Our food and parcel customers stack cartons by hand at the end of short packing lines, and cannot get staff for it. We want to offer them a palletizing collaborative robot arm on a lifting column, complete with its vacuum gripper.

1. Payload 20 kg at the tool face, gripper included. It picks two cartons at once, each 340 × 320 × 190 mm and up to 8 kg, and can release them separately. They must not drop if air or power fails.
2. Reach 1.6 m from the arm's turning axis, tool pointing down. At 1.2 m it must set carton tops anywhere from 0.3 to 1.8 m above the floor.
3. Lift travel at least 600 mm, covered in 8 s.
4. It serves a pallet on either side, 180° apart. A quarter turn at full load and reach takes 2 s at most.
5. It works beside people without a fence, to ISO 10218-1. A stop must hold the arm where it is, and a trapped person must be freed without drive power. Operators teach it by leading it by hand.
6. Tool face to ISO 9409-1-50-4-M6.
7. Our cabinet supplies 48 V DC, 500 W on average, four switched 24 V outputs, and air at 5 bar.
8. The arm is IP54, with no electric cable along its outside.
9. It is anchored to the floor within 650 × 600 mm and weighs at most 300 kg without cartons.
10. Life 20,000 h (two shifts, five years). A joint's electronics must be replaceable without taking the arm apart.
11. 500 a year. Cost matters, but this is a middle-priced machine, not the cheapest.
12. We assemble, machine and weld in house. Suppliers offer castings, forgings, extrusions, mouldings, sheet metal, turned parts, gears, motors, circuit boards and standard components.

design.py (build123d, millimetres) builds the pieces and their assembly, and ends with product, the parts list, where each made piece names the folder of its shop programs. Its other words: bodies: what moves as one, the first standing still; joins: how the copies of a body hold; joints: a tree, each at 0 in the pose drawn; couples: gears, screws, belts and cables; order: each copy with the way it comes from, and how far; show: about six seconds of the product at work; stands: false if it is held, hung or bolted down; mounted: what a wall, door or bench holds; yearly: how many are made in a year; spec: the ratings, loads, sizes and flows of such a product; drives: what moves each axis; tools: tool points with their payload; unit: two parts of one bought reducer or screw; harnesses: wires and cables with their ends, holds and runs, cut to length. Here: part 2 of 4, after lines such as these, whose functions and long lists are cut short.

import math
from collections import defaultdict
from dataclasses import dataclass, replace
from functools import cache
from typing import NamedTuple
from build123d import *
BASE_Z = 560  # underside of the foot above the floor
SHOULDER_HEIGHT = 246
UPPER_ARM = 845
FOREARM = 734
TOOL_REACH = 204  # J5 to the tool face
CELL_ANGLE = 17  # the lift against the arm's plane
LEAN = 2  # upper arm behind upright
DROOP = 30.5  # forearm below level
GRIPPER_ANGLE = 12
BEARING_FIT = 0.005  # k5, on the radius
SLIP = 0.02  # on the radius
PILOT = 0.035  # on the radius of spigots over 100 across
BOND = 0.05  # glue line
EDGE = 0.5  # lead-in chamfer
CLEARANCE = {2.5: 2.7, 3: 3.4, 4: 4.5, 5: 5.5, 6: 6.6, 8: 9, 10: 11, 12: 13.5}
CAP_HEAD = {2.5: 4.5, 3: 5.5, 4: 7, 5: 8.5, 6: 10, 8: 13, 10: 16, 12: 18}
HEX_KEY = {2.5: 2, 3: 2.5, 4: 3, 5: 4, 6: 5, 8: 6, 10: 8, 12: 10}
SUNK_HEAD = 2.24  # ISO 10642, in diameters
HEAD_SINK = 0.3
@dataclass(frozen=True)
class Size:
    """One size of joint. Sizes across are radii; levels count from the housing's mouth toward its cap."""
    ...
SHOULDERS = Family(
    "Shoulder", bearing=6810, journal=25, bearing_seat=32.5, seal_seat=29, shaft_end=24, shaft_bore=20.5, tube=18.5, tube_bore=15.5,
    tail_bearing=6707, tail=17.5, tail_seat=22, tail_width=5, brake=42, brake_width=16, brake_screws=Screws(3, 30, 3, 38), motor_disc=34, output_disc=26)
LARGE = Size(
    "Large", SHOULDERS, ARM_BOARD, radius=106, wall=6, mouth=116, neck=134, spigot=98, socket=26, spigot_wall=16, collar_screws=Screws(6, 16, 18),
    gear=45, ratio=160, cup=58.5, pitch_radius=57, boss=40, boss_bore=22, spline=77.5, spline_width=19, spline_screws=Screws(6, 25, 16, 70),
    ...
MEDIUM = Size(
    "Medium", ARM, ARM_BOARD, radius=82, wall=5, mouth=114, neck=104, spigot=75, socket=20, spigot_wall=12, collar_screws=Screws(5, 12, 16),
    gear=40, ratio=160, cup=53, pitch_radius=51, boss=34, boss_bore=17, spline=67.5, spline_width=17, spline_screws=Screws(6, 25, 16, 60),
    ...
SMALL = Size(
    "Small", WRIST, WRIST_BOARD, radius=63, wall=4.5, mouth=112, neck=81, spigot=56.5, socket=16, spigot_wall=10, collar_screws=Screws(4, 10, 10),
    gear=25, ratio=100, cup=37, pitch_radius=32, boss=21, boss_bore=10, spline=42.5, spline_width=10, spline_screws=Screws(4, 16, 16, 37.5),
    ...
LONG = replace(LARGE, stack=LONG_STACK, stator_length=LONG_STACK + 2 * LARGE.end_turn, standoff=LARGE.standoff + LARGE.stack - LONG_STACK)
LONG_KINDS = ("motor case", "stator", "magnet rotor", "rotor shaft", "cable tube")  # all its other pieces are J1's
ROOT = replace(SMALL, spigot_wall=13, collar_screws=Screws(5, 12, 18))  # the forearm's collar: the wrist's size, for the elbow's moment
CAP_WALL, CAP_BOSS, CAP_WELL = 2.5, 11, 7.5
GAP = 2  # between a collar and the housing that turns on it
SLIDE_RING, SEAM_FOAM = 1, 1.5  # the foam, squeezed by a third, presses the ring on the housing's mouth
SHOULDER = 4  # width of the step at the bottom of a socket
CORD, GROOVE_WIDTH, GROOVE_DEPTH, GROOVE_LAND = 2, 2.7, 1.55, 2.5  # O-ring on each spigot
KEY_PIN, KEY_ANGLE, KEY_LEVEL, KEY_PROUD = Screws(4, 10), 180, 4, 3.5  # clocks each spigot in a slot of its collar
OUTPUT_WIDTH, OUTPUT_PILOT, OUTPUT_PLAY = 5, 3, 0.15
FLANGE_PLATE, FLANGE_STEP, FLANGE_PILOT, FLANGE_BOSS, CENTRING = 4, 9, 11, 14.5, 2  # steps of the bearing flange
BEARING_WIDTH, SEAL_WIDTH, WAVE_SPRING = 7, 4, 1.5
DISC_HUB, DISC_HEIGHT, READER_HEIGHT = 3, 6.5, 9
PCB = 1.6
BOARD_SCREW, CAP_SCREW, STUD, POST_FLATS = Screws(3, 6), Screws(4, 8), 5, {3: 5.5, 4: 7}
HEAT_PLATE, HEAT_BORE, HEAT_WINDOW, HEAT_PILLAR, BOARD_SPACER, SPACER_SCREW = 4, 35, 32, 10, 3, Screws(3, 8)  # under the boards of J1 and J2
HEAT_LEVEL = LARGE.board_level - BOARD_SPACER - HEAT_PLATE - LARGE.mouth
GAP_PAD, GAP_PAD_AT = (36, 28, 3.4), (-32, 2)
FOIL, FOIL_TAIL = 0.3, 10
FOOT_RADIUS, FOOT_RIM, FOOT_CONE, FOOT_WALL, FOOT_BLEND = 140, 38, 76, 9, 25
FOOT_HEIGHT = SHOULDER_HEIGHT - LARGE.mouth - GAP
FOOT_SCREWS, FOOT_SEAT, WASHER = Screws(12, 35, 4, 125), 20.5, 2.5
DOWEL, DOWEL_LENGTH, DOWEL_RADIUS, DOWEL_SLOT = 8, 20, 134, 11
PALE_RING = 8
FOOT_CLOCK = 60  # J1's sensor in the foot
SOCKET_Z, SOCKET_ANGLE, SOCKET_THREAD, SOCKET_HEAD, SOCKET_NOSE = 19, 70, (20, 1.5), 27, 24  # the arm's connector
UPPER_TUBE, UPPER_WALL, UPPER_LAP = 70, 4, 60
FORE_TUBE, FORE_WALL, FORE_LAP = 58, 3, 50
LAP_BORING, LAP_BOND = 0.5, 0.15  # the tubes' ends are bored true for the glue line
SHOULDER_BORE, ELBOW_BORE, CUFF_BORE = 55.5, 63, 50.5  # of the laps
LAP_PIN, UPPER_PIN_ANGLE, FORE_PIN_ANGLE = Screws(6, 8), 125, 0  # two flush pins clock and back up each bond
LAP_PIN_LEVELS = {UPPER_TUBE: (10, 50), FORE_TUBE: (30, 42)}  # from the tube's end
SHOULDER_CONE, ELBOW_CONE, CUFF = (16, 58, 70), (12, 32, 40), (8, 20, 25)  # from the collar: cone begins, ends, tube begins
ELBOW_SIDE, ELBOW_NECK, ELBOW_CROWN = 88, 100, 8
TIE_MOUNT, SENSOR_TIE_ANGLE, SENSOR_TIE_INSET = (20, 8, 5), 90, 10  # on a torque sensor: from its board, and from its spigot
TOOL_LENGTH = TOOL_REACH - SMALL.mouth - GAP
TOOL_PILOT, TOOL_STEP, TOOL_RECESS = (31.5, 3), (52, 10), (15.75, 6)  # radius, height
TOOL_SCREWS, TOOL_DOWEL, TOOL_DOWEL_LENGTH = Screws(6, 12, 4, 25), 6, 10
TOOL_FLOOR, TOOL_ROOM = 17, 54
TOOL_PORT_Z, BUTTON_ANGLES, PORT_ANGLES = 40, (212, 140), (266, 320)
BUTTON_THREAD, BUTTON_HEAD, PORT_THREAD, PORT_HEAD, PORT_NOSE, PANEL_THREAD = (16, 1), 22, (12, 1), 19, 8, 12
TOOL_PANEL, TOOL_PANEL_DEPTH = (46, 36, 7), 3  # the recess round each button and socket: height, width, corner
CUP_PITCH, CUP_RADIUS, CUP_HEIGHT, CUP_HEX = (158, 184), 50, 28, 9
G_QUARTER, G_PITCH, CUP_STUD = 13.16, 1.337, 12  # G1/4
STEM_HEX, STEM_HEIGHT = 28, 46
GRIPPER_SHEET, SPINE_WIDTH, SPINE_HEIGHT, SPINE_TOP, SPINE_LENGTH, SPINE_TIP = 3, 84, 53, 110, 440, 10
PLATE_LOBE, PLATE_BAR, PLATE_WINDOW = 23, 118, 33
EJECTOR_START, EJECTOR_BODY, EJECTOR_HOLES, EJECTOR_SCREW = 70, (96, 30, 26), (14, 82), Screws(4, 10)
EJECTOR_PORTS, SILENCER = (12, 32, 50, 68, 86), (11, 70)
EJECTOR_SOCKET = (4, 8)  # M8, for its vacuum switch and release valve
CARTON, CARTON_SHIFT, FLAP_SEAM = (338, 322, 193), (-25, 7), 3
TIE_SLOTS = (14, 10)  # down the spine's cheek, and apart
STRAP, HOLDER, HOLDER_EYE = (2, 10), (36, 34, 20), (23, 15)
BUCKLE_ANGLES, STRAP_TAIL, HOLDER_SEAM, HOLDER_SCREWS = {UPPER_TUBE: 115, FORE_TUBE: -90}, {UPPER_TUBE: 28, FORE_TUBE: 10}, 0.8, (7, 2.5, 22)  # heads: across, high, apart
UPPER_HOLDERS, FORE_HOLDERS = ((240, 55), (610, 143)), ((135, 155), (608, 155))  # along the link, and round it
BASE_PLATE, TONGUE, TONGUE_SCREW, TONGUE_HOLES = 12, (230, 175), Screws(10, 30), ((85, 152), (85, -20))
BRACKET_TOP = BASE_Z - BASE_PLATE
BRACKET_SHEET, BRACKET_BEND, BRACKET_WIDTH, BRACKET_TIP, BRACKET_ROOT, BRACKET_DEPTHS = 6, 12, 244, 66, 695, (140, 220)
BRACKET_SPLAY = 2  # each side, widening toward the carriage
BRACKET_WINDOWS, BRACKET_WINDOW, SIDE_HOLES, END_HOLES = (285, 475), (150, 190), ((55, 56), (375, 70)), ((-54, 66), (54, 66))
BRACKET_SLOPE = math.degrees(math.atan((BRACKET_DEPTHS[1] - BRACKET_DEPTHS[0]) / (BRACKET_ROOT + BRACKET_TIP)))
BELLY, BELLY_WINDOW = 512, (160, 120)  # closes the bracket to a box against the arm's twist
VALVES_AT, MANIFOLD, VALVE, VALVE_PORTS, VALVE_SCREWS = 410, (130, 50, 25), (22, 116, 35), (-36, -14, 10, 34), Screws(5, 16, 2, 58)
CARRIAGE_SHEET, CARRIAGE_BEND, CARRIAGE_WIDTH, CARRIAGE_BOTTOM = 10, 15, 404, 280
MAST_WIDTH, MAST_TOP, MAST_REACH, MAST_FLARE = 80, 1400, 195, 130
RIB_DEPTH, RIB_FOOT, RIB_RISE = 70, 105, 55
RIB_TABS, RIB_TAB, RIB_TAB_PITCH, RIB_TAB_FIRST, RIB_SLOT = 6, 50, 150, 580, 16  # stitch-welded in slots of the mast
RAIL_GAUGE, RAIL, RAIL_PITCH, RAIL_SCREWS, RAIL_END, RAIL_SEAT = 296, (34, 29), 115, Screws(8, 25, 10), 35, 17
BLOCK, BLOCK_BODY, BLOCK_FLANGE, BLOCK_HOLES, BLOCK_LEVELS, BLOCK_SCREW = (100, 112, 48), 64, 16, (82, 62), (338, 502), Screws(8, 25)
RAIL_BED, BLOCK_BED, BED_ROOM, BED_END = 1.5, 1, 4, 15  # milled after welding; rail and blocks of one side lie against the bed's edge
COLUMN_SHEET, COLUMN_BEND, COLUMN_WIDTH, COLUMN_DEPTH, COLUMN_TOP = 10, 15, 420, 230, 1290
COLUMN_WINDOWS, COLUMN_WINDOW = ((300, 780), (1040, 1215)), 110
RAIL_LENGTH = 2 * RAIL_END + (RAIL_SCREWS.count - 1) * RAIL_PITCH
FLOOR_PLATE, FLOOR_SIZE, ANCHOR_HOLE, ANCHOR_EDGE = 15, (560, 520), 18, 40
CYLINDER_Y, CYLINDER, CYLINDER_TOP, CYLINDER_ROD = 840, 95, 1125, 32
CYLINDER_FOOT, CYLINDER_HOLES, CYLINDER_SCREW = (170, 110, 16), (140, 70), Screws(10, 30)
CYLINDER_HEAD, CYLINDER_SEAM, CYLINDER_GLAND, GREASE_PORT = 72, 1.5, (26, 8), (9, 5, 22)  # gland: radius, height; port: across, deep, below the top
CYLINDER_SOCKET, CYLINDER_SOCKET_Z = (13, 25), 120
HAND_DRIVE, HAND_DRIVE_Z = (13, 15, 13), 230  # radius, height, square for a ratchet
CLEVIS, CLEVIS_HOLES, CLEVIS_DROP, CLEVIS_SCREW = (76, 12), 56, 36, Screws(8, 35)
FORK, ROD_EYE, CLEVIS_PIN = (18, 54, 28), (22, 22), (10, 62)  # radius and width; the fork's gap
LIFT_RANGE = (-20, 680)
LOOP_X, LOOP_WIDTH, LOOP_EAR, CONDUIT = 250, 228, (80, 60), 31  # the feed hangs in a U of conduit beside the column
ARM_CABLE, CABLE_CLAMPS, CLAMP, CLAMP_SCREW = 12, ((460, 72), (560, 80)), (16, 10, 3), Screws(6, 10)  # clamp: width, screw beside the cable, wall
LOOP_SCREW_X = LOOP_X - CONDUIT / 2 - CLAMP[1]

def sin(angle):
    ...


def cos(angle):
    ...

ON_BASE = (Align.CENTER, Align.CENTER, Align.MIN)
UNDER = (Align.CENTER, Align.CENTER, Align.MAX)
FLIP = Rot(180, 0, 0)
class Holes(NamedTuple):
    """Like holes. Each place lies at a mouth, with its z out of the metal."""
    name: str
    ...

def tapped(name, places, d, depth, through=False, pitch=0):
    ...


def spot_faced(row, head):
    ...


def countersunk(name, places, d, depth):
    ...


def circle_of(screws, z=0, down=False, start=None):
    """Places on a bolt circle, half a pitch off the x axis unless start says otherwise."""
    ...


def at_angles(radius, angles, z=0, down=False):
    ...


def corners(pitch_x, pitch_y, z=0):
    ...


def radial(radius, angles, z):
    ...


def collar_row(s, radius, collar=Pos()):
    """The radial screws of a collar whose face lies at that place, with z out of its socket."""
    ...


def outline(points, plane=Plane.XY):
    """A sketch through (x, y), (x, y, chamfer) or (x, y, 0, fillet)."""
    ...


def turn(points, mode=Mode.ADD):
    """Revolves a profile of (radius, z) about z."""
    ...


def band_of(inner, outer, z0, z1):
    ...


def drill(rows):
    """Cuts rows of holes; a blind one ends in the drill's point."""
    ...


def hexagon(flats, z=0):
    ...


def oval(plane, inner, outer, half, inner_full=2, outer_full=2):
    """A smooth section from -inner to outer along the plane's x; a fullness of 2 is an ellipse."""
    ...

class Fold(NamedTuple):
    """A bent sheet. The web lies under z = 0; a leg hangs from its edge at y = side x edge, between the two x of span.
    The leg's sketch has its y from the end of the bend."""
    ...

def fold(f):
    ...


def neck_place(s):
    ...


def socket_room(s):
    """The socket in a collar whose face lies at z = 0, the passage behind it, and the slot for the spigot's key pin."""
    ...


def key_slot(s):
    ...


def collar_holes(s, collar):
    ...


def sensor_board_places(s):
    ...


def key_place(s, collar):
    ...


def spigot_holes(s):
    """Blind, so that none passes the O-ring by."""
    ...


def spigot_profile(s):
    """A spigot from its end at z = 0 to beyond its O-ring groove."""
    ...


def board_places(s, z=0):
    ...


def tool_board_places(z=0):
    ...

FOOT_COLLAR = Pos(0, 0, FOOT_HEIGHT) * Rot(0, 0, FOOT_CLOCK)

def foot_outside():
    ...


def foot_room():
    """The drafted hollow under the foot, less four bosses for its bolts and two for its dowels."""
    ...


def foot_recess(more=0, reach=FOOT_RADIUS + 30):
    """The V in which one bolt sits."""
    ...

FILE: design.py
def foot_holes():
    return [Holes("foot bolts", circle_of(FOOT_SCREWS, FOOT_SEAT), CLEARANCE[FOOT_SCREWS.d], FOOT_SEAT),
            spot_faced(tapped("connector", radial(FOOT_RADIUS, [SOCKET_ANGLE], SOCKET_Z), SOCKET_THREAD[0], 2 * FOOT_WALL, True, SOCKET_THREAD[1]), SOCKET_HEAD),
            collar_holes(LARGE, FOOT_COLLAR)]


@cache
def foot_blank():
    floor = FOOT_HEIGHT - LARGE.socket
    with BuildPart() as blank:
        turn([(0, 0), *foot_outside(), (LARGE.spigot, FOOT_HEIGHT, EDGE), (LARGE.spigot, floor), (0, floor)])
    return blank.part


@cache
def make_foot():
    with BuildPart() as foot:
        add(foot_blank())
        add(foot_room(), mode=Mode.SUBTRACT)
        with BuildSketch(Plane.XY.offset(FOOT_SEAT)):
            with PolarLocations(0, FOOT_SCREWS.count, 45):
                add(foot_recess())
        extrude(amount=FOOT_HEIGHT, mode=Mode.SUBTRACT)
        with BuildSketch():
            with PolarLocations(DOWEL_RADIUS + DOWEL, 2, 90):
                SlotCenterToCenter(2 * DOWEL, DOWEL + 2 * SLIP)
        extrude(amount=DOWEL_SLOT, mode=Mode.SUBTRACT)
        with Locations(FOOT_COLLAR):
            add(key_slot(LARGE), mode=Mode.SUBTRACT)
        drill(foot_holes())
    return foot.part


@cache
def make_pale_ring():
    bore = LARGE.band_seat + 0.1
    with BuildPart() as ring:
        turn([(bore, 0, 0.3), (LARGE.radius + 1.5, 0, 1), (LARGE.radius + 1.5, PALE_RING, 1), (bore, PALE_RING, 0.3)])
    return ring.part


class LinkEnd(NamedTuple):
    """A link's end: a spigot for the housing's collar, a flowing cone, and a lap on which the tube is bonded and pinned."""
    collar: Size
    steps: tuple
    tube: float
    wall: float
    lap: float
    bore: float
    pin_angle: float

    seat = property(lambda c: c.tube - c.wall + LAP_BORING - LAP_BOND)
    butt = property(lambda c: c.collar.socket + c.steps[2])


SHOULDER_END = LinkEnd(LARGE, SHOULDER_CONE, UPPER_TUBE, UPPER_WALL, UPPER_LAP, SHOULDER_BORE, UPPER_PIN_ANGLE)
ELBOW_END = LinkEnd(MEDIUM, ELBOW_CONE, UPPER_TUBE, UPPER_WALL, UPPER_LAP, ELBOW_BORE, -UPPER_PIN_ANGLE)
ROOT_END = LinkEnd(ROOT, CUFF, FORE_TUBE, FORE_WALL, FORE_LAP, CUFF_BORE, FORE_PIN_ANGLE)
WRIST_END = LinkEnd(SMALL, CUFF, FORE_TUBE, FORE_WALL, FORE_LAP, CUFF_BORE, 180 - FORE_PIN_ANGLE)


def lap_pin_places(c, radius, start, way=1):
    return [radial(radius, [c.pin_angle], start + way * z)[0] for z in LAP_PIN_LEVELS[c.tube]]


def cone_holes(c):
    return [*spigot_holes(c.collar), Holes("lap pins", lap_pin_places(c, c.seat, c.butt), LAP_PIN.d, c.seat - c.bore, reamed=True)]


def cone_knee(c):
    """Where the bore leaves the spigot's, and where it reaches the lap's."""
    s = c.collar
    begin, end, _ = (s.socket + x for x in c.steps)
    narrowing = s.spigot - s.spigot_wall - c.bore
    return (end - narrowing * (end - begin) / (s.radius - c.tube), end) if narrowing > 0 else (s.socket, begin)


@cache
def make_cone(c):
    s = c.collar
    begin, end, butt = (s.socket + x for x in c.steps)
    shoulder, blend, top, wide = s.socket + GAP, (s.radius - c.tube) * (0.6 if s is LARGE else 1.2), butt + c.lap, s.spigot - s.spigot_wall
    with BuildPart() as cone:
        turn([(wide, 0, EDGE), *spigot_profile(s), (s.spigot - PILOT, shoulder), (s.radius, shoulder, EDGE), (s.radius, begin, 0, blend), (c.tube, end, 0, blend),
              (c.tube, butt), (c.seat, butt), (c.seat, top, 2 * EDGE), (c.bore, top, EDGE),
              *[(c.bore, cone_knee(c)[1]), (wide, cone_knee(c)[0])] * (wide != c.bore)])
        drill(cone_holes(c))
    return cone.part


def tube_holes(c, length):
    return [Holes("lap pins", lap_pin_places(c, c.tube, 0) + lap_pin_places(c, c.tube, length, -1), LAP_PIN.d, c.wall, reamed=True)]


@cache
def make_link_tube(c, length):
    bore, seat, lap = c.tube - c.wall, c.seat + LAP_BOND, c.lap + 1
    with BuildPart() as tube:
        turn([(seat, 0), (c.tube, 0), (c.tube, length), (seat, length), (seat, length - lap), (bore, length - lap - 1), (bore, lap + 1), (seat, lap)])
        drill(tube_holes(c, length))
    return tube.part


ELBOW_COLLARS = ((MEDIUM, Location(Plane((ELBOW_SIDE, 0, 0), (0, 0, 1), (1, 0, 0)))), (ROOT, Pos(0, 0, ELBOW_NECK)))


@cache
def elbow_body(wall=0):
    """The bend from J3 (along x) into the forearm (along z), narrowing as it turns; with a wall, its inside."""
    x, z = ELBOW_SIDE - MEDIUM.band - wall, ELBOW_NECK - SMALL.band - wall
    sections = []
    for angle in range(0, 91, 10):
        share, swell = sin(angle) ** 2, ELBOW_CROWN * sin(2 * angle) ** 2
        r = MEDIUM.radius + (SMALL.radius - MEDIUM.radius) * share - wall
        reach = z + (x - z) * share + swell / 2
        plane = Plane((x - reach * sin(angle), 0, z - reach * cos(angle)), (-sin(angle), 0, -cos(angle)), (-cos(angle), 0, sin(angle)))
        sections.append(oval(plane, r + swell / 2, r + swell / 2, r))
    with BuildPart() as body:
        loft(sections)
    return body.part


@cache
def elbow_room():
    """The inside of the bend, less a pad behind its neck for a tie mount."""
    face = math.sqrt((ROOT.spigot - SHOULDER) ** 2 - (TIE_MOUNT[1] / 2) ** 2)
    with BuildPart() as room:
        add(elbow_body(MEDIUM.wall))
        with Locations((-face, 0, ELBOW_NECK)):
            Box(face, 2 * TIE_MOUNT[1], ROOT.socket + TIE_MOUNT[0] + 4, align=(Align.MAX, Align.CENTER, Align.MAX), mode=Mode.SUBTRACT)
    return room.part


@cache
def make_elbow_bend():
    with BuildPart() as bend:
        add(elbow_body())
        for s, collar in ELBOW_COLLARS:
            with Locations(collar):
                Cylinder(s.band_seat, s.band, align=UNDER)
                add(socket_room(s), mode=Mode.SUBTRACT)
        add(elbow_room(), mode=Mode.SUBTRACT)
        drill([collar_holes(s, collar) for s, collar in ELBOW_COLLARS])
    return bend.part


def tool_flange_holes():
    face = SMALL.radius - TOOL_PANEL_DEPTH
    wall = face - TOOL_ROOM + 1
    return [tapped("tool screws", circle_of(TOOL_SCREWS, down=True), TOOL_SCREWS.d, TOOL_SCREWS.length - 1),
            Holes("tool dowel", [Pos(TOOL_SCREWS.radius, 0, 0) * FLIP], TOOL_DOWEL, TOOL_DOWEL_LENGTH - 2, through=False, reamed=True),
            tapped("board standoffs", tool_board_places(TOOL_FLOOR), BOARD_SCREW.d, STUD + 1.5),
            tapped("buttons", radial(face, BUTTON_ANGLES, TOOL_PORT_Z), BUTTON_THREAD[0], wall, True, BUTTON_THREAD[1]),
            tapped("tool sockets", radial(face, PORT_ANGLES, TOOL_PORT_Z), PORT_THREAD[0], wall, True, PORT_THREAD[1]),
            collar_holes(SMALL, Pos(0, 0, TOOL_LENGTH))]


@cache
def make_tool_flange():
    s = SMALL
    seat, socket = TOOL_LENGTH - s.band, TOOL_LENGTH - s.socket
    with BuildPart() as flange:
        turn([(0, TOOL_RECESS[1]), TOOL_RECESS, (TOOL_RECESS[0], 0, EDGE), (TOOL_PILOT[0], 0, EDGE), TOOL_PILOT, (TOOL_STEP[0], TOOL_PILOT[1], 1), TOOL_STEP,
              (s.radius, TOOL_STEP[1], 0, 3), (s.radius, seat), (s.band_seat, seat), (s.band_seat, TOOL_LENGTH, EDGE), (s.spigot, TOOL_LENGTH, EDGE),
              (s.spigot, socket), (TOOL_ROOM, socket), (TOOL_ROOM, TOOL_FLOOR), (0, TOOL_FLOOR)])
        with Locations((0, 0, TOOL_LENGTH)):
            add(key_slot(s), mode=Mode.SUBTRACT)
        with BuildSketch(*radial(s.radius - TOOL_PANEL_DEPTH, BUTTON_ANGLES + PORT_ANGLES, TOOL_PORT_Z)):
            RectangleRounded(*TOOL_PANEL)
        extrude(amount=2 * TOOL_PANEL_DEPTH, mode=Mode.SUBTRACT)
        drill(tool_flange_holes())
    return flange.part


@cache
def make_panel_part(thread, head, height, face, hollow=False):
    """A button or socket that screws into a wall: thread below z = 0, head with its own seal above; a socket's face is hollow."""
    with BuildPart() as part:
        turn([(0, -PANEL_THREAD), (thread / 2, -PANEL_THREAD), (thread / 2, 0), (head / 2, 0), (head / 2, 2, EDGE), (face / 2, 2), (face / 2, height, EDGE), (0, height)])
        if hollow:
            turn(band_of(face / 2 - 2.5, face / 2 - 1.2, 2.5, height), Mode.SUBTRACT)
    return part.part


# ================================================================ Gripper and hose holders
def cup_spots():
    return [(i * CUP_PITCH[0], j * CUP_PITCH[1]) for i in (1.5, 0.5, -0.5, -1.5) for j in (0.5, -0.5)]


@cache
def make_gripper_plate():
    x, y = CUP_PITCH
    with BuildPart() as plate:
        with BuildSketch() as plan:
            Rectangle(3 * x, PLATE_BAR)
            with GridLocations(x, 0, 4, 1):
                SlotCenterToCenter(y, 2 * PLATE_LOBE, rotation=90)
            fillet([v for v in plan.vertices() if abs(abs(v.Y) - PLATE_BAR / 2) < 0.1], PLATE_LOBE)
            with Locations(*cup_spots()):
                Circle(G_QUARTER / 2 + 0.2, mode=Mode.SUBTRACT)
            Circle(PLATE_WINDOW, mode=Mode.SUBTRACT)
            with GridLocations(2 * x - 40, SPINE_WIDTH - 32, 2, 2):
                SlotOverall(x, 14, mode=Mode.SUBTRACT)
            with GridLocations(x, PLATE_BAR, 4, 2):
                Circle(PLATE_LOBE / 2, mode=Mode.SUBTRACT)
            with Locations(*[(side * (EJECTOR_START + h), 0) for side in (1, -1) for h in EJECTOR_HOLES]):
                Circle(CLEARANCE[EJECTOR_SCREW.d] / 2, mode=Mode.SUBTRACT)
        extrude(amount=GRIPPER_SHEET)
    return plate.part


def spine_fold():
    edge, depth = SPINE_WIDTH / 2 - 2 * GRIPPER_SHEET, SPINE_HEIGHT - 2 * GRIPPER_SHEET
    top, tip = SPINE_TOP / 2, SPINE_LENGTH / 2
    with BuildSketch() as web:
        Rectangle(SPINE_TOP, 2 * edge)
        with Locations(*circle_of(TOOL_SCREWS)):
            Circle(CLEARANCE[TOOL_SCREWS.d] / 2, mode=Mode.SUBTRACT)
        with Locations((TOOL_SCREWS.radius, 0)):
            Circle(TOOL_DOWEL / 2 + 0.1, mode=Mode.SUBTRACT)
    with BuildSketch() as cheek:
        half = [(top, 0), (top, 5), (tip, depth - SPINE_TIP), (tip, depth)]
        add(outline([*half, *[(-x, y) for x, y in half[::-1]]]))
        with GridLocations(96, 0, 2, 1):
            with Locations((0, depth / 2 + 3)):
                RectangleRounded(66, 20, 7, mode=Mode.SUBTRACT)
        with Locations((SPINE_TOP + 5, depth - 15), (-SPINE_TOP - 5, depth - 15)):
            Circle(7, mode=Mode.SUBTRACT)
        with Locations((0, TIE_SLOTS[0])):
            with GridLocations(0, TIE_SLOTS[1], 1, 2):
                SlotOverall(9, GRIPPER_SHEET + EDGE, mode=Mode.SUBTRACT)
    return Fold(web.sketch, cheek.sketch, edge, (-top, top), GRIPPER_SHEET, GRIPPER_SHEET)


@cache
def make_gripper_spine():
    with BuildPart() as spine:
        fold(spine_fold())
    return spine.part


@cache
def make_cup():
    with BuildPart() as cup:
        turn([(CUP_RADIUS - 4, 0), (CUP_RADIUS, 0), (CUP_RADIUS, 8, 0, 4), (24, 14, 0, 12), (16, CUP_HEIGHT, 0, 2), (3, CUP_HEIGHT), (3, 7), (24, 7)])
    return cup.part


@cache
def make_cup_nipple():
    with BuildPart() as nipple:
        extrude(hexagon(22), CUP_HEX)
        Cylinder(G_QUARTER / 2, CUP_HEX + CUP_STUD, align=ON_BASE)
        Hole(3)
    return nipple.part


@cache
def make_stem():
    """A female G1/4 push-in stem, which also clamps the cup to the plate. Its flow valve shuts off a cup that leaks."""
    with BuildPart() as stem:
        extrude(hexagon(19), STEM_HEX)
        turn([(0, STEM_HEX), (8.5, STEM_HEX), (7, STEM_HEX + 4), (7, STEM_HEIGHT - 2), (5.5, STEM_HEIGHT - 2), (5.5, STEM_HEIGHT), (0, STEM_HEIGHT)])
        Cylinder(G_QUARTER / 2, CUP_STUD, align=ON_BASE, mode=Mode.SUBTRACT)
        Hole(2)
    return stem.part


def ejector_socket():
    return Pos(-EJECTOR_SOCKET[1], 0, EJECTOR_BODY[2] / 2) * Rot(0, -90, 0)


def ejector_holes():
    return [tapped("screws", [Pos(x, 0, 0) * FLIP for x in EJECTOR_HOLES], EJECTOR_SCREW.d, EJECTOR_SCREW.length - 1)]


@cache
def make_ejector():
    length, width, height = EJECTOR_BODY
    with BuildPart() as ejector:
        Box(length, width, height, align=(Align.MIN, Align.CENTER, Align.MIN))
        fillet(ejector.edges().filter_by(Axis.X).group_by(Axis.Z)[-1], 6)
        with Locations(Pos(length, 0, height / 2 + 1) * Rot(0, 90, 0)):
            Cylinder(*SILENCER, align=ON_BASE)
        fillet(ejector.edges().sort_by(Axis.X)[-1], 5)
        with Locations(*[(x, 0, height) for x in EJECTOR_PORTS]):
            Cylinder(6.5, 6, align=ON_BASE)
        with Locations(ejector_socket()):
            Cylinder(*EJECTOR_SOCKET, align=UNDER)
        drill(ejector_holes())
    return ejector.part


@cache
def make_hose_holder(tube):
    """A strap round the link, with its buckle and tail, and an eye for the hoses, whose outer half is screwed on."""
    with BuildPart() as holder:
        Cylinder(tube + STRAP[0], STRAP[1])
        with Locations((tube + HOLDER[0] / 2, 0, 0)):
            Box(HOLDER[0] + 4, *HOLDER[1:])
        fillet(holder.edges().filter_by(Axis.Z).group_by(Axis.X)[-1], 2)
        with Locations(Rot(0, 0, BUCKLE_ANGLES[tube]) * Pos(tube + 3, 0, 0)):
            Box(8, 14, STRAP[1] + 2)
            Box(STRAP_TAIL[tube], *STRAP, align=(Align.MIN, Align.CENTER, Align.CENTER))
        with BuildSketch(Plane.YZ.offset(tube + HOLDER_EYE[0])):
            Rectangle(*HOLDER[1:])
            Rectangle(*[size - 2 * HOLDER_SEAM for size in HOLDER[1:]], mode=Mode.SUBTRACT)
        extrude(amount=HOLDER_SEAM / 2, both=True, mode=Mode.SUBTRACT)
        with BuildSketch(Plane.YZ.offset(tube + HOLDER[0] + 2)):
            with GridLocations(HOLDER_SCREWS[2], 0, 2, 1):
                Circle(HOLDER_SCREWS[0] / 2)
                RegularPolygon(HOLDER_SCREWS[0] / 4, 6, mode=Mode.SUBTRACT)
        extrude(amount=HOLDER_SCREWS[1])
        Hole(tube)
        with Locations((tube + HOLDER_EYE[0], 0)):
            Hole(HOLDER_EYE[1] / 2)
    return holder.part


@cache
def make_carton():
    with BuildPart() as carton:
        Box(CARTON[0] - 3, *CARTON[1:], align=UNDER)
        fillet(carton.edges(), 2)
        Box(CARTON[0], FLAP_SEAM, FLAP_SEAM, align=UNDER, mode=Mode.SUBTRACT)
    return carton.part


# ================================================================ Lift
def tongue_spots(z):
    return [Pos(side * x, y, z) for x, y in TONGUE_HOLES for side in (1, -1)]


def base_plate_holes():
    return [tapped("foot bolts", circle_of(FOOT_SCREWS, BASE_PLATE), FOOT_SCREWS.d, BASE_PLATE, through=True),
            Holes("dowels", at_angles(DOWEL_RADIUS, (90, 270), BASE_PLATE), DOWEL, BASE_PLATE, reamed=True),
            countersunk("bracket screws", tongue_spots(BASE_PLATE), TONGUE_SCREW.d, BASE_PLATE)]


@cache
def make_base_plate():
    with BuildPart() as plate:
        with BuildSketch():
            Circle(FOOT_RADIUS + 2)
            RectangleRounded(*TONGUE, 15, align=(Align.CENTER, Align.MIN))
        extrude(amount=BASE_PLATE)
        drill(base_plate_holes())
    return plate.part


def bracket_fold():
    """x runs from J1 toward the column."""
    outside = BRACKET_SHEET + BRACKET_BEND
    edge, along, across = BRACKET_WIDTH / 2 - outside, cos(BRACKET_SPLAY), sin(BRACKET_SPLAY)
    tip, root = -BRACKET_TIP, (BRACKET_ROOT + edge * across) / along
    with BuildSketch() as top:
        half = [(x * along - edge * across, x * across + edge * along) for x in (root, tip)]
        add(outline([*half, *[(x, -y) for x, y in half[::-1]]]))
        with Locations(*[(x, 0) for x in BRACKET_WINDOWS]):
            RectangleRounded(*BRACKET_WINDOW, 30, mode=Mode.SUBTRACT)
        with Locations(*[Rot(0, 0, -90) * p for p in tongue_spots(0)]):
            Circle(CLEARANCE[TONGUE_SCREW.d] / 2, mode=Mode.SUBTRACT)
        with Locations(*at_angles(FOOT_SCREWS.radius, (45, -45))):
            Circle(CLEARANCE[FOOT_SCREWS.d] / 2, mode=Mode.SUBTRACT)
    with BuildSketch() as side:
        add(outline([(tip, 0), (root, 0), (root, BRACKET_DEPTHS[1] - outside), (tip, BRACKET_DEPTHS[0] - outside, 0, 15)]))
        for x, d in SIDE_HOLES:
            with Locations((x, d + 20)):
                Circle(d / 2, mode=Mode.SUBTRACT)
    return Fold(top.sketch, side.sketch, edge, (tip, root), BRACKET_SHEET, BRACKET_BEND, splay=BRACKET_SPLAY)


def cable_clamp_places():
    """On the outside of the bracket's far wall, with x along it."""
    return [Rot(0, 0, -BRACKET_SPLAY) * Pos(x, -BRACKET_WIDTH / 2, -z) * Rot(90, 0, 0) for x, z in CABLE_CLAMPS]


def bracket_holes():
    return [tapped("cable clamps", cable_clamp_places(), CLAMP_SCREW.d, BRACKET_SHEET, through=True)]


@cache
def make_bracket():
    with BuildPart() as bracket:
        fold(bracket_fold())
        drill(bracket_holes())
    return bracket.part


@cache
def make_cable_clamp(cable):
    width, beside, wall = CLAMP
    aside, outside = cable / 2 + beside, cable / 2 + wall
    with BuildPart() as clamp:
        with BuildSketch(Plane.YZ):
            with Locations((-aside, 0)):
                Rectangle(aside + width / 2, wall, align=Align.MIN)
                Rectangle(outside, wall, align=(Align.CENTER, Align.MIN))
            with Locations((-aside, outside)):
                Circle(outside)
                Circle(cable / 2, mode=Mode.SUBTRACT)
        extrude(amount=width / 2, both=True)
        Hole(CLEARANCE[CLAMP_SCREW.d] / 2)
    return clamp.part


def belly_fold():
    """y runs from the carriage toward J1, z down; the leg is the bulkhead that ends the box."""
    outside = BRACKET_SHEET + BRACKET_BEND
    wide, narrow = ((BRACKET_WIDTH / 2 - BRACKET_SHEET + (BRACKET_ROOT - y) * sin(BRACKET_SPLAY)) / cos(BRACKET_SPLAY) for y in (1, BELLY))
    height = (BRACKET_DEPTHS[1] - 2 * BRACKET_SHEET - BELLY * sin(BRACKET_SLOPE)) / cos(BRACKET_SLOPE) - outside
    with BuildSketch() as web:
        add(outline([(-wide, 0), (wide, 0), (narrow, BELLY - outside), (-narrow, BELLY - outside)]))
        with Locations((0, BRACKET_ROOT - BRACKET_WINDOWS[1])):
            RectangleRounded(*BELLY_WINDOW, 30, mode=Mode.SUBTRACT)
        with Locations((0, VALVES_AT)):
            SlotOverall(2 * VALVE_SCREWS.radius - 20, 24, mode=Mode.SUBTRACT)
            with Locations(*circle_of(VALVE_SCREWS, start=0)):
                Circle(CLEARANCE[VALVE_SCREWS.d] / 2 + 0.25, mode=Mode.SUBTRACT)
    bulkhead = outline([(-narrow, 0), (narrow, 0), (narrow, height, BRACKET_BEND), (-narrow, height, BRACKET_BEND)])
    return Fold(web.sketch, bulkhead, BELLY - outside, (-narrow, narrow), BRACKET_SHEET, BRACKET_BEND, (1,))


@cache
def make_belly_plate():
    with BuildPart() as plate:
        fold(belly_fold())
    return plate.part


def valve_holes():
    return [tapped("screws", circle_of(VALVE_SCREWS, start=0), VALVE_SCREWS.d, VALVE_SCREWS.length - BRACKET_SHEET + 2)]


@cache
def make_valve_block():
    """Two valves on a manifold. Its face at z = 0 has two outlets, the inlet and the plug."""
    with BuildPart() as block:
        Box(*MANIFOLD, align=UNDER)
        with Locations(*[(side * (VALVE[0] / 2 + 1), 0, -MANIFOLD[2]) for side in (1, -1)]):
            Box(*VALVE, align=UNDER)
        with Locations(*[(x, 0) for x in VALVE_PORTS]):
            Cylinder(7, 2 * BRACKET_SHEET, align=ON_BASE)
        drill(valve_holes())
    return block.part


@cache
def make_end_plate():
    half = BRACKET_WIDTH / 2 - BRACKET_SHEET - (BRACKET_TIP - BRACKET_SHEET) * sin(BRACKET_SPLAY)
    depth = BRACKET_DEPTHS[0] - 2 * BRACKET_SHEET
    with BuildPart() as plate:
        with BuildSketch():
            add(outline([(-half, -depth, 0, 15), (half, -depth, 0, 15), (half, 0, BRACKET_BEND), (-half, 0, BRACKET_BEND)]))
            for x, d in END_HOLES:
                with Locations((x, -d / 2 - 15)):
                    Circle(d / 2, mode=Mode.SUBTRACT)
        extrude(amount=BRACKET_SHEET)
    return plate.part


def block_spots():
    return [(side * RAIL_GAUGE / 2, z) for side in (1, -1) for z in BLOCK_LEVELS]


def bed_centres():
    """Across the lift: the master side's bed has its room outward only, the other on both sides."""
    return [(RAIL_GAUGE + BED_ROOM) / 2, -RAIL_GAUGE / 2]


def rib_tab_levels():
    return [RIB_TAB_FIRST + k * RIB_TAB_PITCH for k in range(RIB_TABS)]


CARRIAGE_BACK = Location(Plane((0, CYLINDER_Y - BRACKET_ROOT - CARRIAGE_SHEET, -MAST_TOP), (1, 0, 0), (0, -1, 0)))  # y: above the floor


def carriage_holes():
    places = [CARRIAGE_BACK * Pos(*spot, -BLOCK_BED) * p for spot in block_spots() for p in corners(*BLOCK_HOLES)]
    return [tapped("block screws", places, BLOCK_SCREW.d, CARRIAGE_SHEET - BLOCK_BED, through=True),
            tapped("conduit clamp", [CARRIAGE_BACK * Pos(-LOOP_SCREW_X, CARRIAGE_BOTTOM + LOOP_EAR[1] / 2)], CLAMP_SCREW.d, CARRIAGE_SHEET, through=True)]

def carriage_fold():
    """The web is the mast's top, over the cylinder; the leg is the mast and the wide plate under it."""
    outside = CARRIAGE_SHEET + CARRIAGE_BEND
    edge, mast, wide = CYLINDER_Y - BRACKET_ROOT - outside, MAST_WIDTH / 2, CARRIAGE_WIDTH / 2
    zero = MAST_TOP - outside
    with BuildSketch() as top:
        back = edge + outside - MAST_REACH
        add(outline([(-mast, back, 0, 6), (mast, back, 0, 6), (mast, edge), (-mast, edge)]))
        with Locations(*corners(CLEVIS_HOLES, CLEVIS_HOLES)):
            Circle(CLEARANCE[CLEVIS_SCREW.d] / 2, mode=Mode.SUBTRACT)
    with BuildSketch() as plate:
        half = [(mast, 0), (mast, zero - BASE_Z, 0, MAST_FLARE), (wide, zero - BASE_Z, 0, 12), (wide, zero - CARRIAGE_BOTTOM, 0, 12)]
        add(outline([*half, *[(-p[0], *p[1:]) for p in half[::-1]]]))
        with Locations((-LOOP_X - LOOP_EAR[0] / 2, zero - CARRIAGE_BOTTOM)):
            RectangleRounded(LOOP_X, LOOP_EAR[1], 12, align=(Align.MIN, Align.MAX))
        with Locations(*[(0, zero - z) for z in rib_tab_levels()]):
            RectangleRounded(RIB_SLOT, RIB_TAB + 2 * EDGE, 2, mode=Mode.SUBTRACT)
    return Fold(top.sketch, plate.sketch, edge, (-mast, mast), CARRIAGE_SHEET, CARRIAGE_BEND, (1,))


@cache
def make_carriage():
    with BuildPart() as carriage:
        fold(carriage_fold())
        with Locations(*[CARRIAGE_BACK * Pos(-x, CARRIAGE_BOTTOM) for x in bed_centres()]):
            Box(BLOCK[0] + BED_ROOM, BASE_Z + MAST_FLARE - CARRIAGE_BOTTOM, BLOCK_BED, align=(Align.CENTER, Align.MIN, Align.MAX), mode=Mode.SUBTRACT)
        drill(carriage_holes())
    return carriage.part


@cache
def make_mast_rib():
    """x runs from the mast's face toward the column, y up from the bracket."""
    top, reach = MAST_TOP - BRACKET_TOP, MAST_REACH - 10
    with BuildPart() as rib:
        extrude(outline([(-RIB_FOOT, 0), (0, 0), (0, top, 0, CARRIAGE_SHEET + CARRIAGE_BEND - 2), (reach, top), (reach, top + 22, 0, 12),
                         (-RIB_DEPTH, top + RIB_RISE + 10, 0, 80), (-RIB_DEPTH, 110, 0, 300)]), CARRIAGE_SHEET)
        with Locations(*[(0, z - BRACKET_TOP) for z in rib_tab_levels()]):
            Box(CARRIAGE_SHEET - 2, RIB_TAB, CARRIAGE_SHEET, align=(Align.MIN, Align.CENTER, Align.MIN))
    return rib.part


def rail_levels():
    return [COLUMN_TOP - RAIL_END - k * RAIL_PITCH for k in range(RAIL_SCREWS.count)]


def column_holes():
    places = [Pos(z, side * RAIL_GAUGE / 2, -RAIL_BED) for side in (1, -1) for z in rail_levels()]
    return [tapped("rail screws", places, RAIL_SCREWS.d, COLUMN_SHEET - RAIL_BED, through=True)]


def column_fold():
    """x is the height above the floor."""
    outside = COLUMN_SHEET + COLUMN_BEND
    edge, depth = COLUMN_WIDTH / 2 - outside, COLUMN_DEPTH - outside
    with BuildSketch() as front:
        add(outline([(FLOOR_PLATE, -edge), (COLUMN_TOP, -edge), (COLUMN_TOP, edge), (FLOOR_PLATE, edge)]))
        for low, high in (*COLUMN_WINDOWS, (COLUMN_TOP - 22, COLUMN_TOP + 50)):
            with Locations(((low + high) / 2, 0)):
                RectangleRounded(high - low, COLUMN_WINDOW + 60 * (low != COLUMN_WINDOWS[1][0]), 12, mode=Mode.SUBTRACT)
    with BuildSketch() as side:
        add(outline([(FLOOR_PLATE, 0), (COLUMN_TOP, 0), (COLUMN_TOP, 45), (COLUMN_TOP - 200, depth), (FLOOR_PLATE, depth)]))
    return Fold(front.sketch, side.sketch, edge, (FLOOR_PLATE, COLUMN_TOP), COLUMN_SHEET, COLUMN_BEND)


@cache
def make_column():
    with BuildPart() as column:
        fold(column_fold())
        with BuildSketch():
            with Locations(*[(COLUMN_TOP, -y) for y in bed_centres()]):
                RectangleRounded(2 * (RAIL_LENGTH + BED_END), RAIL[0] + BED_ROOM, 10)
        extrude(amount=-RAIL_BED, mode=Mode.SUBTRACT)
        drill(column_holes())
    return column.part


def loop_tab_holes():
    return [tapped("conduit clamp", [Pos(LOOP_SCREW_X - LOOP_X, LOOP_EAR[1] / 2, CARRIAGE_SHEET)], CLAMP_SCREW.d, CARRIAGE_SHEET, through=True)]


@cache
def make_loop_tab():
    with BuildPart() as tab:
        with BuildSketch() as plan:
            Rectangle(*LOOP_EAR, align=(Align.CENTER, Align.MIN))
            fillet(plan.vertices().group_by(Axis.X)[-1], 12)
        extrude(amount=CARRIAGE_SHEET)
        drill(loop_tab_holes())
    return tab.part


def floor_plate_holes():
    return [tapped("cylinder screws", corners(*CYLINDER_HOLES, FLOOR_PLATE), CYLINDER_SCREW.d, FLOOR_PLATE, through=True)]


@cache
def make_floor_plate():
    with BuildPart() as plate:
        with BuildSketch():
            RectangleRounded(*FLOOR_SIZE, 30)
            with Locations(*corners(*[size - 2 * ANCHOR_EDGE for size in FLOOR_SIZE])):
                Circle(ANCHOR_HOLE / 2, mode=Mode.SUBTRACT)
        extrude(amount=FLOOR_PLATE)
        drill(floor_plate_holes())
    return plate.part


def rail_section(play=0):
    w, h = RAIL[0] / 2 + play, RAIL[1] + play
    half = [(w, 0), (w, 9), (w - 4, 13), (w - 4, 17), (w, 21), (w, h, 2)]
    return outline([*half, *[(-p[0], *p[1:]) for p in half[::-1]]], Plane.XZ)


@cache
def make_rail():
    """Size 35 profile rail; y runs up, with its top end at y = 0."""
    with BuildPart() as rail:
        extrude(rail_section(), RAIL_LENGTH, dir=(0, -1, 0))
        with Locations(*[(0, z - COLUMN_TOP, RAIL[1]) for z in rail_levels()]):
            CounterBoreHole(CLEARANCE[RAIL_SCREWS.d] / 2, 7, RAIL[1] - RAIL_SEAT)
    return rail.part


@cache
def make_rail_block():
    """Flanged, so that it is screwed on from the column's side."""
    with BuildPart() as block:
        with Locations((0, 0, BLOCK[2])):
            Box(BLOCK_BODY, BLOCK[1], BLOCK[2] - 7.5, align=UNDER)
            Box(BLOCK[0], BLOCK_HOLES[0], BLOCK_FLANGE, align=UNDER)
        chamfer(block.edges().filter_by(Axis.Y).group_by(Axis.Z)[0], 2)
        extrude(rail_section(BOND), BLOCK[1], both=True, mode=Mode.SUBTRACT)
        drill([Holes("screws", corners(*BLOCK_HOLES, BLOCK[2]), CLEARANCE[BLOCK_SCREW.d], BLOCK_FLANGE)])
    return block.part


@cache
def make_lift_cylinder():
    height = CYLINDER_TOP - FLOOR_PLATE
    with BuildPart() as cylinder:
        with BuildSketch():
            RectangleRounded(CYLINDER, CYLINDER, 8)
        extrude(amount=height)
        with BuildSketch(Plane.XY.offset(260)):
            with PolarLocations(CYLINDER / 2, 4):
                with GridLocations(0, 22, 1, 3):
                    Rectangle(8, 5)
        extrude(amount=height - 340, mode=Mode.SUBTRACT)
        with BuildSketch(Plane.XY.offset(height - CYLINDER_HEAD)):
            Rectangle(CYLINDER, CYLINDER)
            RectangleRounded(CYLINDER - 2 * CYLINDER_SEAM, CYLINDER - 2 * CYLINDER_SEAM, 8, mode=Mode.SUBTRACT)
        extrude(amount=CYLINDER_SEAM, mode=Mode.SUBTRACT)
        with Locations(*radial(CYLINDER / 2, [270], height - GREASE_PORT[2])):
            Hole(GREASE_PORT[0] / 2, GREASE_PORT[1])
        Box(*CYLINDER_FOOT, align=ON_BASE)
        with Locations((0, 0, height)):
            Cylinder(*CYLINDER_GLAND, align=ON_BASE)
            Hole(CYLINDER_ROD / 2 + BOND, LIFT_RANGE[1] - LIFT_RANGE[0] + 100)
        with Locations(*radial(CYLINDER / 2, [90], CYLINDER_SOCKET_Z)):
            Cylinder(*CYLINDER_SOCKET, align=ON_BASE)
        with Locations(*radial(CYLINDER / 2, [90], HAND_DRIVE_Z)):
            Cylinder(*HAND_DRIVE[:2], align=ON_BASE)
            Box(HAND_DRIVE[2], HAND_DRIVE[2], 4 * HAND_DRIVE[2], mode=Mode.SUBTRACT)
        drill([Holes("screws", corners(*CYLINDER_HOLES, CYLINDER_FOOT[2]), CLEARANCE[CYLINDER_SCREW.d], CYLINDER_FOOT[2])])
    return cylinder.part


@cache
def make_lift_rod():
    """The cylinder's rod with its eye, pin and clevis flange, whose face lies at z = 0."""
    length = MAST_TOP - CARRIAGE_SHEET - CYLINDER_TOP + LIFT_RANGE[1] + 100
    with BuildPart() as rod:
        Box(CLEVIS[0], *CLEVIS, align=UNDER)
        with BuildSketch(Plane.YZ.offset(FORK[2] / 2), Plane.YZ.offset(-FORK[1] / 2)):
            with Locations((0, -CLEVIS_DROP)):
                Circle(FORK[0])
                Rectangle(2 * FORK[0], CLEVIS_DROP - 1, align=(Align.CENTER, Align.MIN))
        extrude(amount=(FORK[1] - FORK[2]) / 2)
        with Locations(Pos(0, 0, -CLEVIS_DROP) * Rot(0, 90, 0)):
            Cylinder(*ROD_EYE)
            Cylinder(*CLEVIS_PIN)
        neck, shank = ROD_EYE[1] / 2 - 1, CYLINDER_ROD / 2
        turn([(0, -length), (shank, -length), (shank, -2 * CLEVIS_DROP), (neck, -CLEVIS_DROP - FORK[0]), (0, -CLEVIS_DROP - FORK[0])])
        extrude(hexagon(36, -3 * CLEVIS_DROP), -12)
        drill([Holes("screws", corners(CLEVIS_HOLES, CLEVIS_HOLES), CLEARANCE[CLEVIS_SCREW.d], CLEVIS[1])])
    return rod.part


# ================================================================ Standard parts
@cache
def make_cap_screw(screw):
    d = screw.d
    with BuildPart() as part:
        turn([(0, -screw.length), (d / 2, -screw.length), (d / 2, 0), (CAP_HEAD[d] / 2, 0), (CAP_HEAD[d] / 2, d), (0, d)])
        extrude(hexagon(HEX_KEY[d], d), -d / 2, mode=Mode.SUBTRACT)
    return part.part


@cache
def make_sunk_screw(screw):
    d = screw.d
    with BuildPart() as part:
        turn([(0, -screw.length), (d / 2, -screw.length), (d / 2, (1 - SUNK_HEAD) * d / 2), (SUNK_HEAD * d / 2, 0), (0, 0)])
        extrude(hexagon(0.8 * HEX_KEY[d]), -d / 2, mode=Mode.SUBTRACT)
    return part.part


@cache
def make_nut(d, flats, height):
    with BuildPart() as nut:
        extrude(hexagon(flats), height)
        Hole(d / 2)
    return nut.part


@cache
def make_pin(d, length):
    with BuildPart() as pin:
        turn([(0, 0), (d / 2 + BEARING_FIT, 0, d / 10), (d / 2 + BEARING_FIT, length, d / 10), (0, length)])
    return pin.part


@cache
def make_standoff(length, d=BOARD_SCREW.d, stud=STUD):
    with BuildPart() as post:
        extrude(hexagon(POST_FLATS[d]), length)
        Cylinder(d / 2, stud, align=UNDER)
        with Locations((0, 0, length)):
            Cylinder(d / 2, min(7, length - 0.5), align=UNDER, mode=Mode.SUBTRACT)
    return post.part


@cache
def make_bearing_ring(bore, outside, width, outer):
    third, middle = (outside - bore) / 3, width / 2
    split, land = bore + third, outside - third
    race = [(split, middle - width / 5), (split - 0.4 * third, middle), (split, middle + width / 5)]
    with BuildPart() as ring:
        if outer:
            turn([(split + BOND, 0.3), (land, 0.3), (land, 0), (outside, 0), (outside, width), (land, width),
                  (land, width - 0.3), (split + BOND, width - 0.3), *[(r + BOND, z) for r, z in race[::-1]]])
        else:
            turn([(bore, 0), (split, 0), *race, (split, width), (bore, width)])
    return ring.part


def make_rotor_bearing(f, outer):
    return make_bearing_ring(f.journal, f.bearing_seat, BEARING_WIDTH, outer)


def make_tail_bearing(f, outer):
    return make_bearing_ring(f.tail, f.tail_seat, f.tail_width, outer)


@cache
def make_o_ring(bore):
    with BuildPart() as ring:
        Torus(bore - GROOVE_DEPTH + CORD / 2, CORD / 2)
    return ring.part


# ================================================================ Where everything sits
X, Y, Z = Vector(1, 0, 0), Vector(0, 1, 0), Vector(0, 0, 1)
UP, DOWN = (0, 0, 1), (0, 0, -1)
ALONG_UPPER, ALONG_FORE = Vector(0, sin(LEAN), cos(LEAN)), Vector(0, -cos(DROOP), -sin(DROOP))
WRIST_OFFSET = SMALL.mouth + GAP + SMALL.neck
TURRET_AT = Z * (BASE_Z + SHOULDER_HEIGHT)
SHOULDER_AT = TURRET_AT + X * (LARGE.neck + GAP + LARGE.mouth)
ELBOW_AT = SHOULDER_AT + ALONG_UPPER * UPPER_ARM
BEND_AT = ELBOW_AT - X * (MEDIUM.mouth + GAP + ELBOW_SIDE)
WRIST_1_AT = BEND_AT + ALONG_FORE * FOREARM
WRIST_2_AT = WRIST_1_AT + X * WRIST_OFFSET
WRIST_3_AT = WRIST_2_AT - Y * WRIST_OFFSET


def frame(origin, x, z):
    return Location(Plane(origin, x, z))


def point(place, x=0, y=0, z=0):
    return [round(v, 4) for v in (place * Pos(x, y, z)).position]


def way(place, x=0, y=0, z=0):
    return [round(v, 6) for v in ((place * Pos(x, y, z)).position - place.position).normalized()]


CELL = Rot(0, 0, CELL_ANGLE)
FOOT = CELL * Pos(0, 0, BASE_Z)
UPPER = frame(SHOULDER_AT, X, ALONG_UPPER)
FORE = frame(BEND_AT, X, ALONG_FORE)
TOOL = Pos(WRIST_3_AT - Z * TOOL_REACH) * Rot(0, 0, GRIPPER_ANGLE)
GRIPPER = TOOL * Pos(0, 0, -SPINE_HEIGHT)
UNDERSIDE = (CELL * Pos(0, BRACKET_ROOT - BRACKET_SHEET * sin(BRACKET_SLOPE), BRACKET_TOP - BRACKET_DEPTHS[1] + BRACKET_SHEET)
             * Rot(180 - BRACKET_SLOPE, 0, 0))
VALVES = UNDERSIDE * Pos(0, VALVES_AT, -BRACKET_SHEET)
EJECTORS = [GRIPPER * Rot(0, 0, angle) * Pos(EJECTOR_START, 0, 0) for angle in (0, 180)]
HOLDERS = [UPPER * Pos(0, 0, z) * Rot(0, 0, a) for z, a in UPPER_HOLDERS] + [FORE * Pos(0, 0, z) * Rot(0, 0, -a) for z, a in FORE_HOLDERS]
CUP_LEVEL = -GRIPPER_SHEET - CUP_HEX - CUP_HEIGHT


class Drive(NamedTuple):
    name: str
    size: Size
    housing: Location
    case: str  # the link that carries housing and motor
    out: str  # the link that is fast to the gear's output
    clock: Vector  # where the sensor board points
    range: tuple
    speed: float

    mouth = property(lambda j: j.housing * Pos(0, 0, -j.size.mouth))
    output = property(lambda j: frame(j.mouth.position, j.clock, way(j.mouth, z=1)))
    collar = property(lambda j: j.output * Pos(0, 0, -GAP))
    neck = property(lambda j: j.housing * neck_place(j.size))
    deck = property(lambda j: j.mouth * Pos(0, 0, j.size.board_level))
    board = property(lambda j: j.deck * Rot(0, 0, j.size.board.turn))
    sensor = property(lambda j: j.output * Pos(0, 0, -j.size.sensor_length))
    sensor_board = property(lambda j: j.sensor * Pos(j.size.rim, 0, -FOIL) * FLIP)


BENT = 90 + LEAN + DROOP
TWO_TURNS = (-360, 360)
J1, J2, J3, J4, J5, J6 = DRIVES = [
    Drive("J1", LARGE, frame(TURRET_AT, X, Z), "turret", "carriage", Vector(cos(CELL_ANGLE + FOOT_CLOCK), sin(CELL_ANGLE + FOOT_CLOCK), 0), TWO_TURNS, 100),
    Drive("J2", LONG, frame(SHOULDER_AT, ALONG_UPPER, X), "upper arm", "turret", Z, (LEAN - 125, LEAN + 125), 80),
    Drive("J3", MEDIUM, frame(ELBOW_AT, -ALONG_UPPER, X), "upper arm", "forearm", ALONG_FORE, (-160 - BENT, 160 - BENT), 100),
    Drive("J4", SMALL, frame(WRIST_1_AT, -ALONG_FORE, -X), "forearm", "wrist 1", Y, TWO_TURNS, 180),
    Drive("J5", SMALL, frame(WRIST_2_AT, -X, Y), "wrist 1", "wrist 2", Z, TWO_TURNS, 180),
    Drive("J6", SMALL, frame(WRIST_3_AT, Y, Z), "wrist 2", "tool", Vector(cos(GRIPPER_ANGLE), sin(GRIPPER_ANGLE), 0), TWO_TURNS, 180)]

PLACES, BODIES, JOINS, PARTS, MOUNTS = defaultdict(list), defaultdict(list), [], defaultdict(dict), {}


def fit(piece, body, place):
    """Books one copy of a piece on a body, and gives its name."""
    PLACES[piece].append(place)
    BODIES[body].append(f"{piece}-{len(PLACES[piece])}")
    return BODIES[body][-1]


def join(how, first, *others):
    JOINS.extend([first, other, how] for other in others)


def put(copies, place, side, travel=150):
    return {"put": [copies] if isinstance(copies, str) else copies, "from": way(place, *side), "travel": travel}


def lead_in(copies, place, *moves):
    """A way of several straight moves, told from the seat outward."""
    return {"put": copies, "path": [[round(math.hypot(*move) * v, 4) for v in way(place, *move)] for move in moves]}


def group(name, first, *steps):
    return {"group": name, "steps": [{"put": [first] if isinstance(first, str) else first}, *steps]}


def screw_in(piece, body, places, travel=60):
    """Books parallel screws, and gives the step that drives them."""
    return put([fit(piece, body, p) for p in places], places[0], UP, travel)


def on(place, places):
    return [place * p for p in places]


def spring_on(piece, body, place):
    return {"put": [fit(piece, body, place)], "in_place": "opened"}  # O-rings and bands are stretched on


def dress_spigot(s, owner, collar, body):
    """A spigot's key pin and O-ring."""
    place = key_place(s, collar) * Pos(0, 0, KEY_PROUD - KEY_PIN.length + EDGE)
    pin = fit("Key pin", body, place)
    join("press", pin, owner)
    return [put(pin, place, UP, 20), spring_on(f"{s.name} O-ring", body, collar * Pos(0, 0, GROOVE_LAND + GROOVE_WIDTH / 2 - s.socket))]


def close_collar(s, collar, body):
    """The radial screws of a seam, and the band that is stretched over them."""
    screws = [screw_in(f"{'Root' if s is ROOT else s.name} collar screw", body, [p], 25) for p in collar_row(s, s.band_seat - HEAD_SINK, collar)]
    return [*screws, spring_on(f"{s.name} seam band", body, collar * Pos(0, 0, -s.band))]


def pin_laps(c, tube, place, length, body):
    """The pins go in while the glue is wet."""
    step = screw_in("Lap pin", body, [place * p * Pos(0, 0, -LAP_PIN.length) for p in tube_holes(c, length)[0].places], 20)
    join("press", tube, *step["put"])
    return step


def bond_mount(owner, body, seat):
    mount = fit("Tie mount", body, seat)
    MOUNTS[owner] = mount, seat
    join("glue", mount, owner)
    return mount


def tie_mount(cone, body, place, bore, level, angle):
    """Bonds a mount for the harness into the bore of a link's end."""
    seat = place * radial(math.sqrt(bore ** 2 - (TIE_MOUNT[1] / 2) ** 2), [angle], level)[0]
    return lead_in([bond_mount(cone, body, seat)], seat, (0, 0, -10), (150, 0, 0))


def sensor_mount(j):
    """Bonds a mount onto the sensor's rim, which holds the bus on the joint's output side. J3's bus is held in the elbow bend."""
    seat = j.sensor * Rot(0, 0, SENSOR_TIE_ANGLE) * Pos(j.size.spigot - SENSOR_TIE_INSET, 0, 0) * Rot(0, 0, -90)
    return [] if j is J3 else [put(bond_mount(PARTS[j.name]["torque sensor"], j.out, seat), seat, DOWN, 20)]


def board_steps(j):
    """The board on its standoffs; in J1 and J2, on a gap pad on the heat plate."""
    s, b = j.size, j.size.board
    board = PARTS[j.name]["board"] = fit(f"{b.name} drive board", j.case, j.board)
    grommet = PARTS[j.name]["grommet"] = fit(f"{b.name} grommet", j.case, j.board)
    steps = [group(f"{j.name} board", board, put(grommet, j.board, UP, 20)), put(f"@{j.name} board", j.board, UP)]
    if s.family is not SHOULDERS:
        return [screw_in(f"{s.name} board standoff", j.case, on(j.mouth, board_places(s, s.back_level))), *steps,
                screw_in("Board screw", j.case, on(j.deck, board_places(s, PCB)), 12)]
    plate, pad = fit("Heat plate", j.case, j.housing * Pos(0, 0, HEAT_LEVEL)), fit("Gap pad", j.case, j.board * Pos(*GAP_PAD_AT, -GAP_PAD[2]))
    join("glue", pad, plate)
    return [screw_in("Heat pillar", j.case, on(j.housing, at_angles(s.post_radius, s.post_angles)), 80), put(plate, j.housing, UP),
            screw_in("Large cap post", j.case, on(j.housing, at_angles(s.post_radius, s.post_angles, HEAT_LEVEL + HEAT_PLATE)), 30),
            put(pad, j.board, UP), screw_in("Board spacer", j.case, on(j.deck, board_places(s, -BOARD_SPACER))),
            *steps, screw_in("Spacer screw", j.case, on(j.deck, board_places(s, PCB)), 12)]


def joint_steps(j):
    """Books one joint, and gives the steps that build its cartridge and put that into its housing."""
    s, f, rotor, parts = j.size, j.size.family, f"{j.name} rotor", PARTS[j.name]

    def own(kind, body, level=0, maker=s):
        name = "Long" if s is LONG and kind in LONG_KINDS else maker.name
        parts[kind] = fit(f"{name} {kind}", body, (j.output if body == j.out else j.mouth) * Pos(0, 0, level))
        return parts[kind]

    def front(copies, travel=220):
        return put(copies, j.mouth, DOWN, travel)

    def rear(copies, travel=220):
        return put(copies, j.mouth, UP, travel)

    def from_front(piece, body, screws, level, **more):
        return screw_in(piece, body, on(j.output if body == j.out else j.mouth, circle_of(screws, level, down=True, **more)), 80)

    front_level = s.gear_length + FLANGE_BOSS - BEARING_WIDTH
    housing = parts["housing"] = fit(f"{s.name} housing", j.case, j.housing)
    case, stator = own("motor case", j.case, s.case_level), own("stator", j.case, s.stator_level)
    shaft, magnets = own("rotor shaft", rotor), own("magnet rotor", rotor, s.stator_level + s.end_turn)
    bearings = [[own("bearing inner", rotor, z, f), own("bearing outer", j.case, z, f)] for z in (front_level, s.rear_level)]
    flange, seal = own("bearing flange", j.case, s.gear_length), own("shaft seal", j.case, front_level - WAVE_SPRING - SEAL_WIDTH - EDGE, f)
    gear = [own("circular spline", j.case), own("flexspline", j.out), own("wave generator", rotor)]
    roller_ring = [own("output bearing outer", j.case), own("output bearing inner", j.out)]
    output, tube = own("output flange", j.out, s.boss_level), own("cable tube", j.out)
    tail_bearing = [own("tube bearing inner", j.out, s.tail_level, f), own("tube bearing outer", rotor, s.tail_level, f)]
    brake = [own("brake", j.case, s.back_level, f), own("brake disc", rotor, s.back_level, f)]
    motor_disc, output_disc = own("motor code disc", rotor, s.disc_level, f), own("output code disc", j.out, s.disc_level, f)
    sensor, foil = own("torque sensor", j.out, -s.sensor_length), own("strain gauges", j.out, -s.sensor_length - FOIL)
    dowels = [fit(f"{s.name} hub dowel", j.out, p) for p in on(j.sensor, circle_of(s.dowels, 2))]
    amplifier = parts["sensor board"] = fit("Sensor board", j.out, j.sensor_board)
    join("glue", stator, case)
    join("glue", shaft, magnets, motor_disc)
    join("press", shaft, bearings[0][0], bearings[1][0], gear[2], brake[1])
    join("press", seal, flange)
    join("glue", tube, output, tail_bearing[0], output_disc)
    join("press", output, *dowels)
    join("glue", foil, sensor)
    return [
        group(f"{j.name} rotor", shaft, rear(magnets), front(bearings[0])),
        group(f"{j.name} flange", flange, rear(seal), rear(own("wave spring", j.case, front_level - WAVE_SPRING, f))),
        group(f"{j.name} output", output, rear(tube), spring_on(f"{s.name} flange O-ring", j.out, j.output * Pos(0, 0, s.boss_level - (OUTPUT_WIDTH - EDGE) / 2))),
        group(f"{j.name} sensor", sensor, front(foil)),
        group(f"{j.name} cartridge", case, front(stator), rear(bearings[1]),
              front(f"@{j.name} rotor"), front(f"@{j.name} flange"),
              from_front(f"{s.board.name} case screw", j.case, s.case_screws, s.gear_length + s.case_screws.d + HEAD_SINK, start=0),
              front(gear), from_front(f"{s.board.name} spline screw", j.case, s.spline_screws, s.spline_level + s.head_room),
              rear(brake), rear(motor_disc), front(f"@{j.name} output"), front(dowels), rear(tail_bearing), rear(output_disc),
              rear(own("encoder reader", j.case, s.disc_level, f)),
              screw_in("Brake screw", j.case, on(j.mouth, circle_of(f.brake_screws, s.disc_level + READER_HEIGHT - HEAD_SINK))),
              *([] if f is SHOULDERS else board_steps(j))),
        group(j.name, housing, front(f"@{j.name} cartridge"), front(roller_ring), from_front(f"{s.name} gear screw", j.case, s.gear_screws, s.ring_level + s.head_room),
              front(f"@{j.name} sensor"), from_front(f"{s.name} output screw", j.out, s.output_screws, s.output_screws.d + HEAD_SINK - s.sensor_length),
              from_front(f"{s.name} hub screw", j.out, s.hub_screws, -s.sensor_length),
              front(amplifier), screw_in("Sensor board screw", j.out, on(j.sensor * Pos(0, 0, -FOIL - PCB), sensor_board_places(s))), *sensor_mount(j),
              front(own("slide ring", j.out, -SLIDE_RING)), front(own("seam foam", j.out, -GAP)), *dress_spigot(s, sensor, j.collar, j.out),
              *(board_steps(j) if f is SHOULDERS else
                [screw_in(f"{s.name} cap post", j.case, on(j.housing, at_angles(s.post_radius, s.post_angles)), 30)]))]


def cap_steps(j):
    s = j.size
    return [put(fit(f"{s.name} cap gasket", j.case, j.housing), j.housing, UP), put(fit(f"{s.name} cap", j.case, j.housing), j.housing, UP),
            screw_in("Cap screw", j.case, on(j.housing, at_angles(s.post_radius, s.post_angles, s.post_length + CAP_WALL)), 40)]
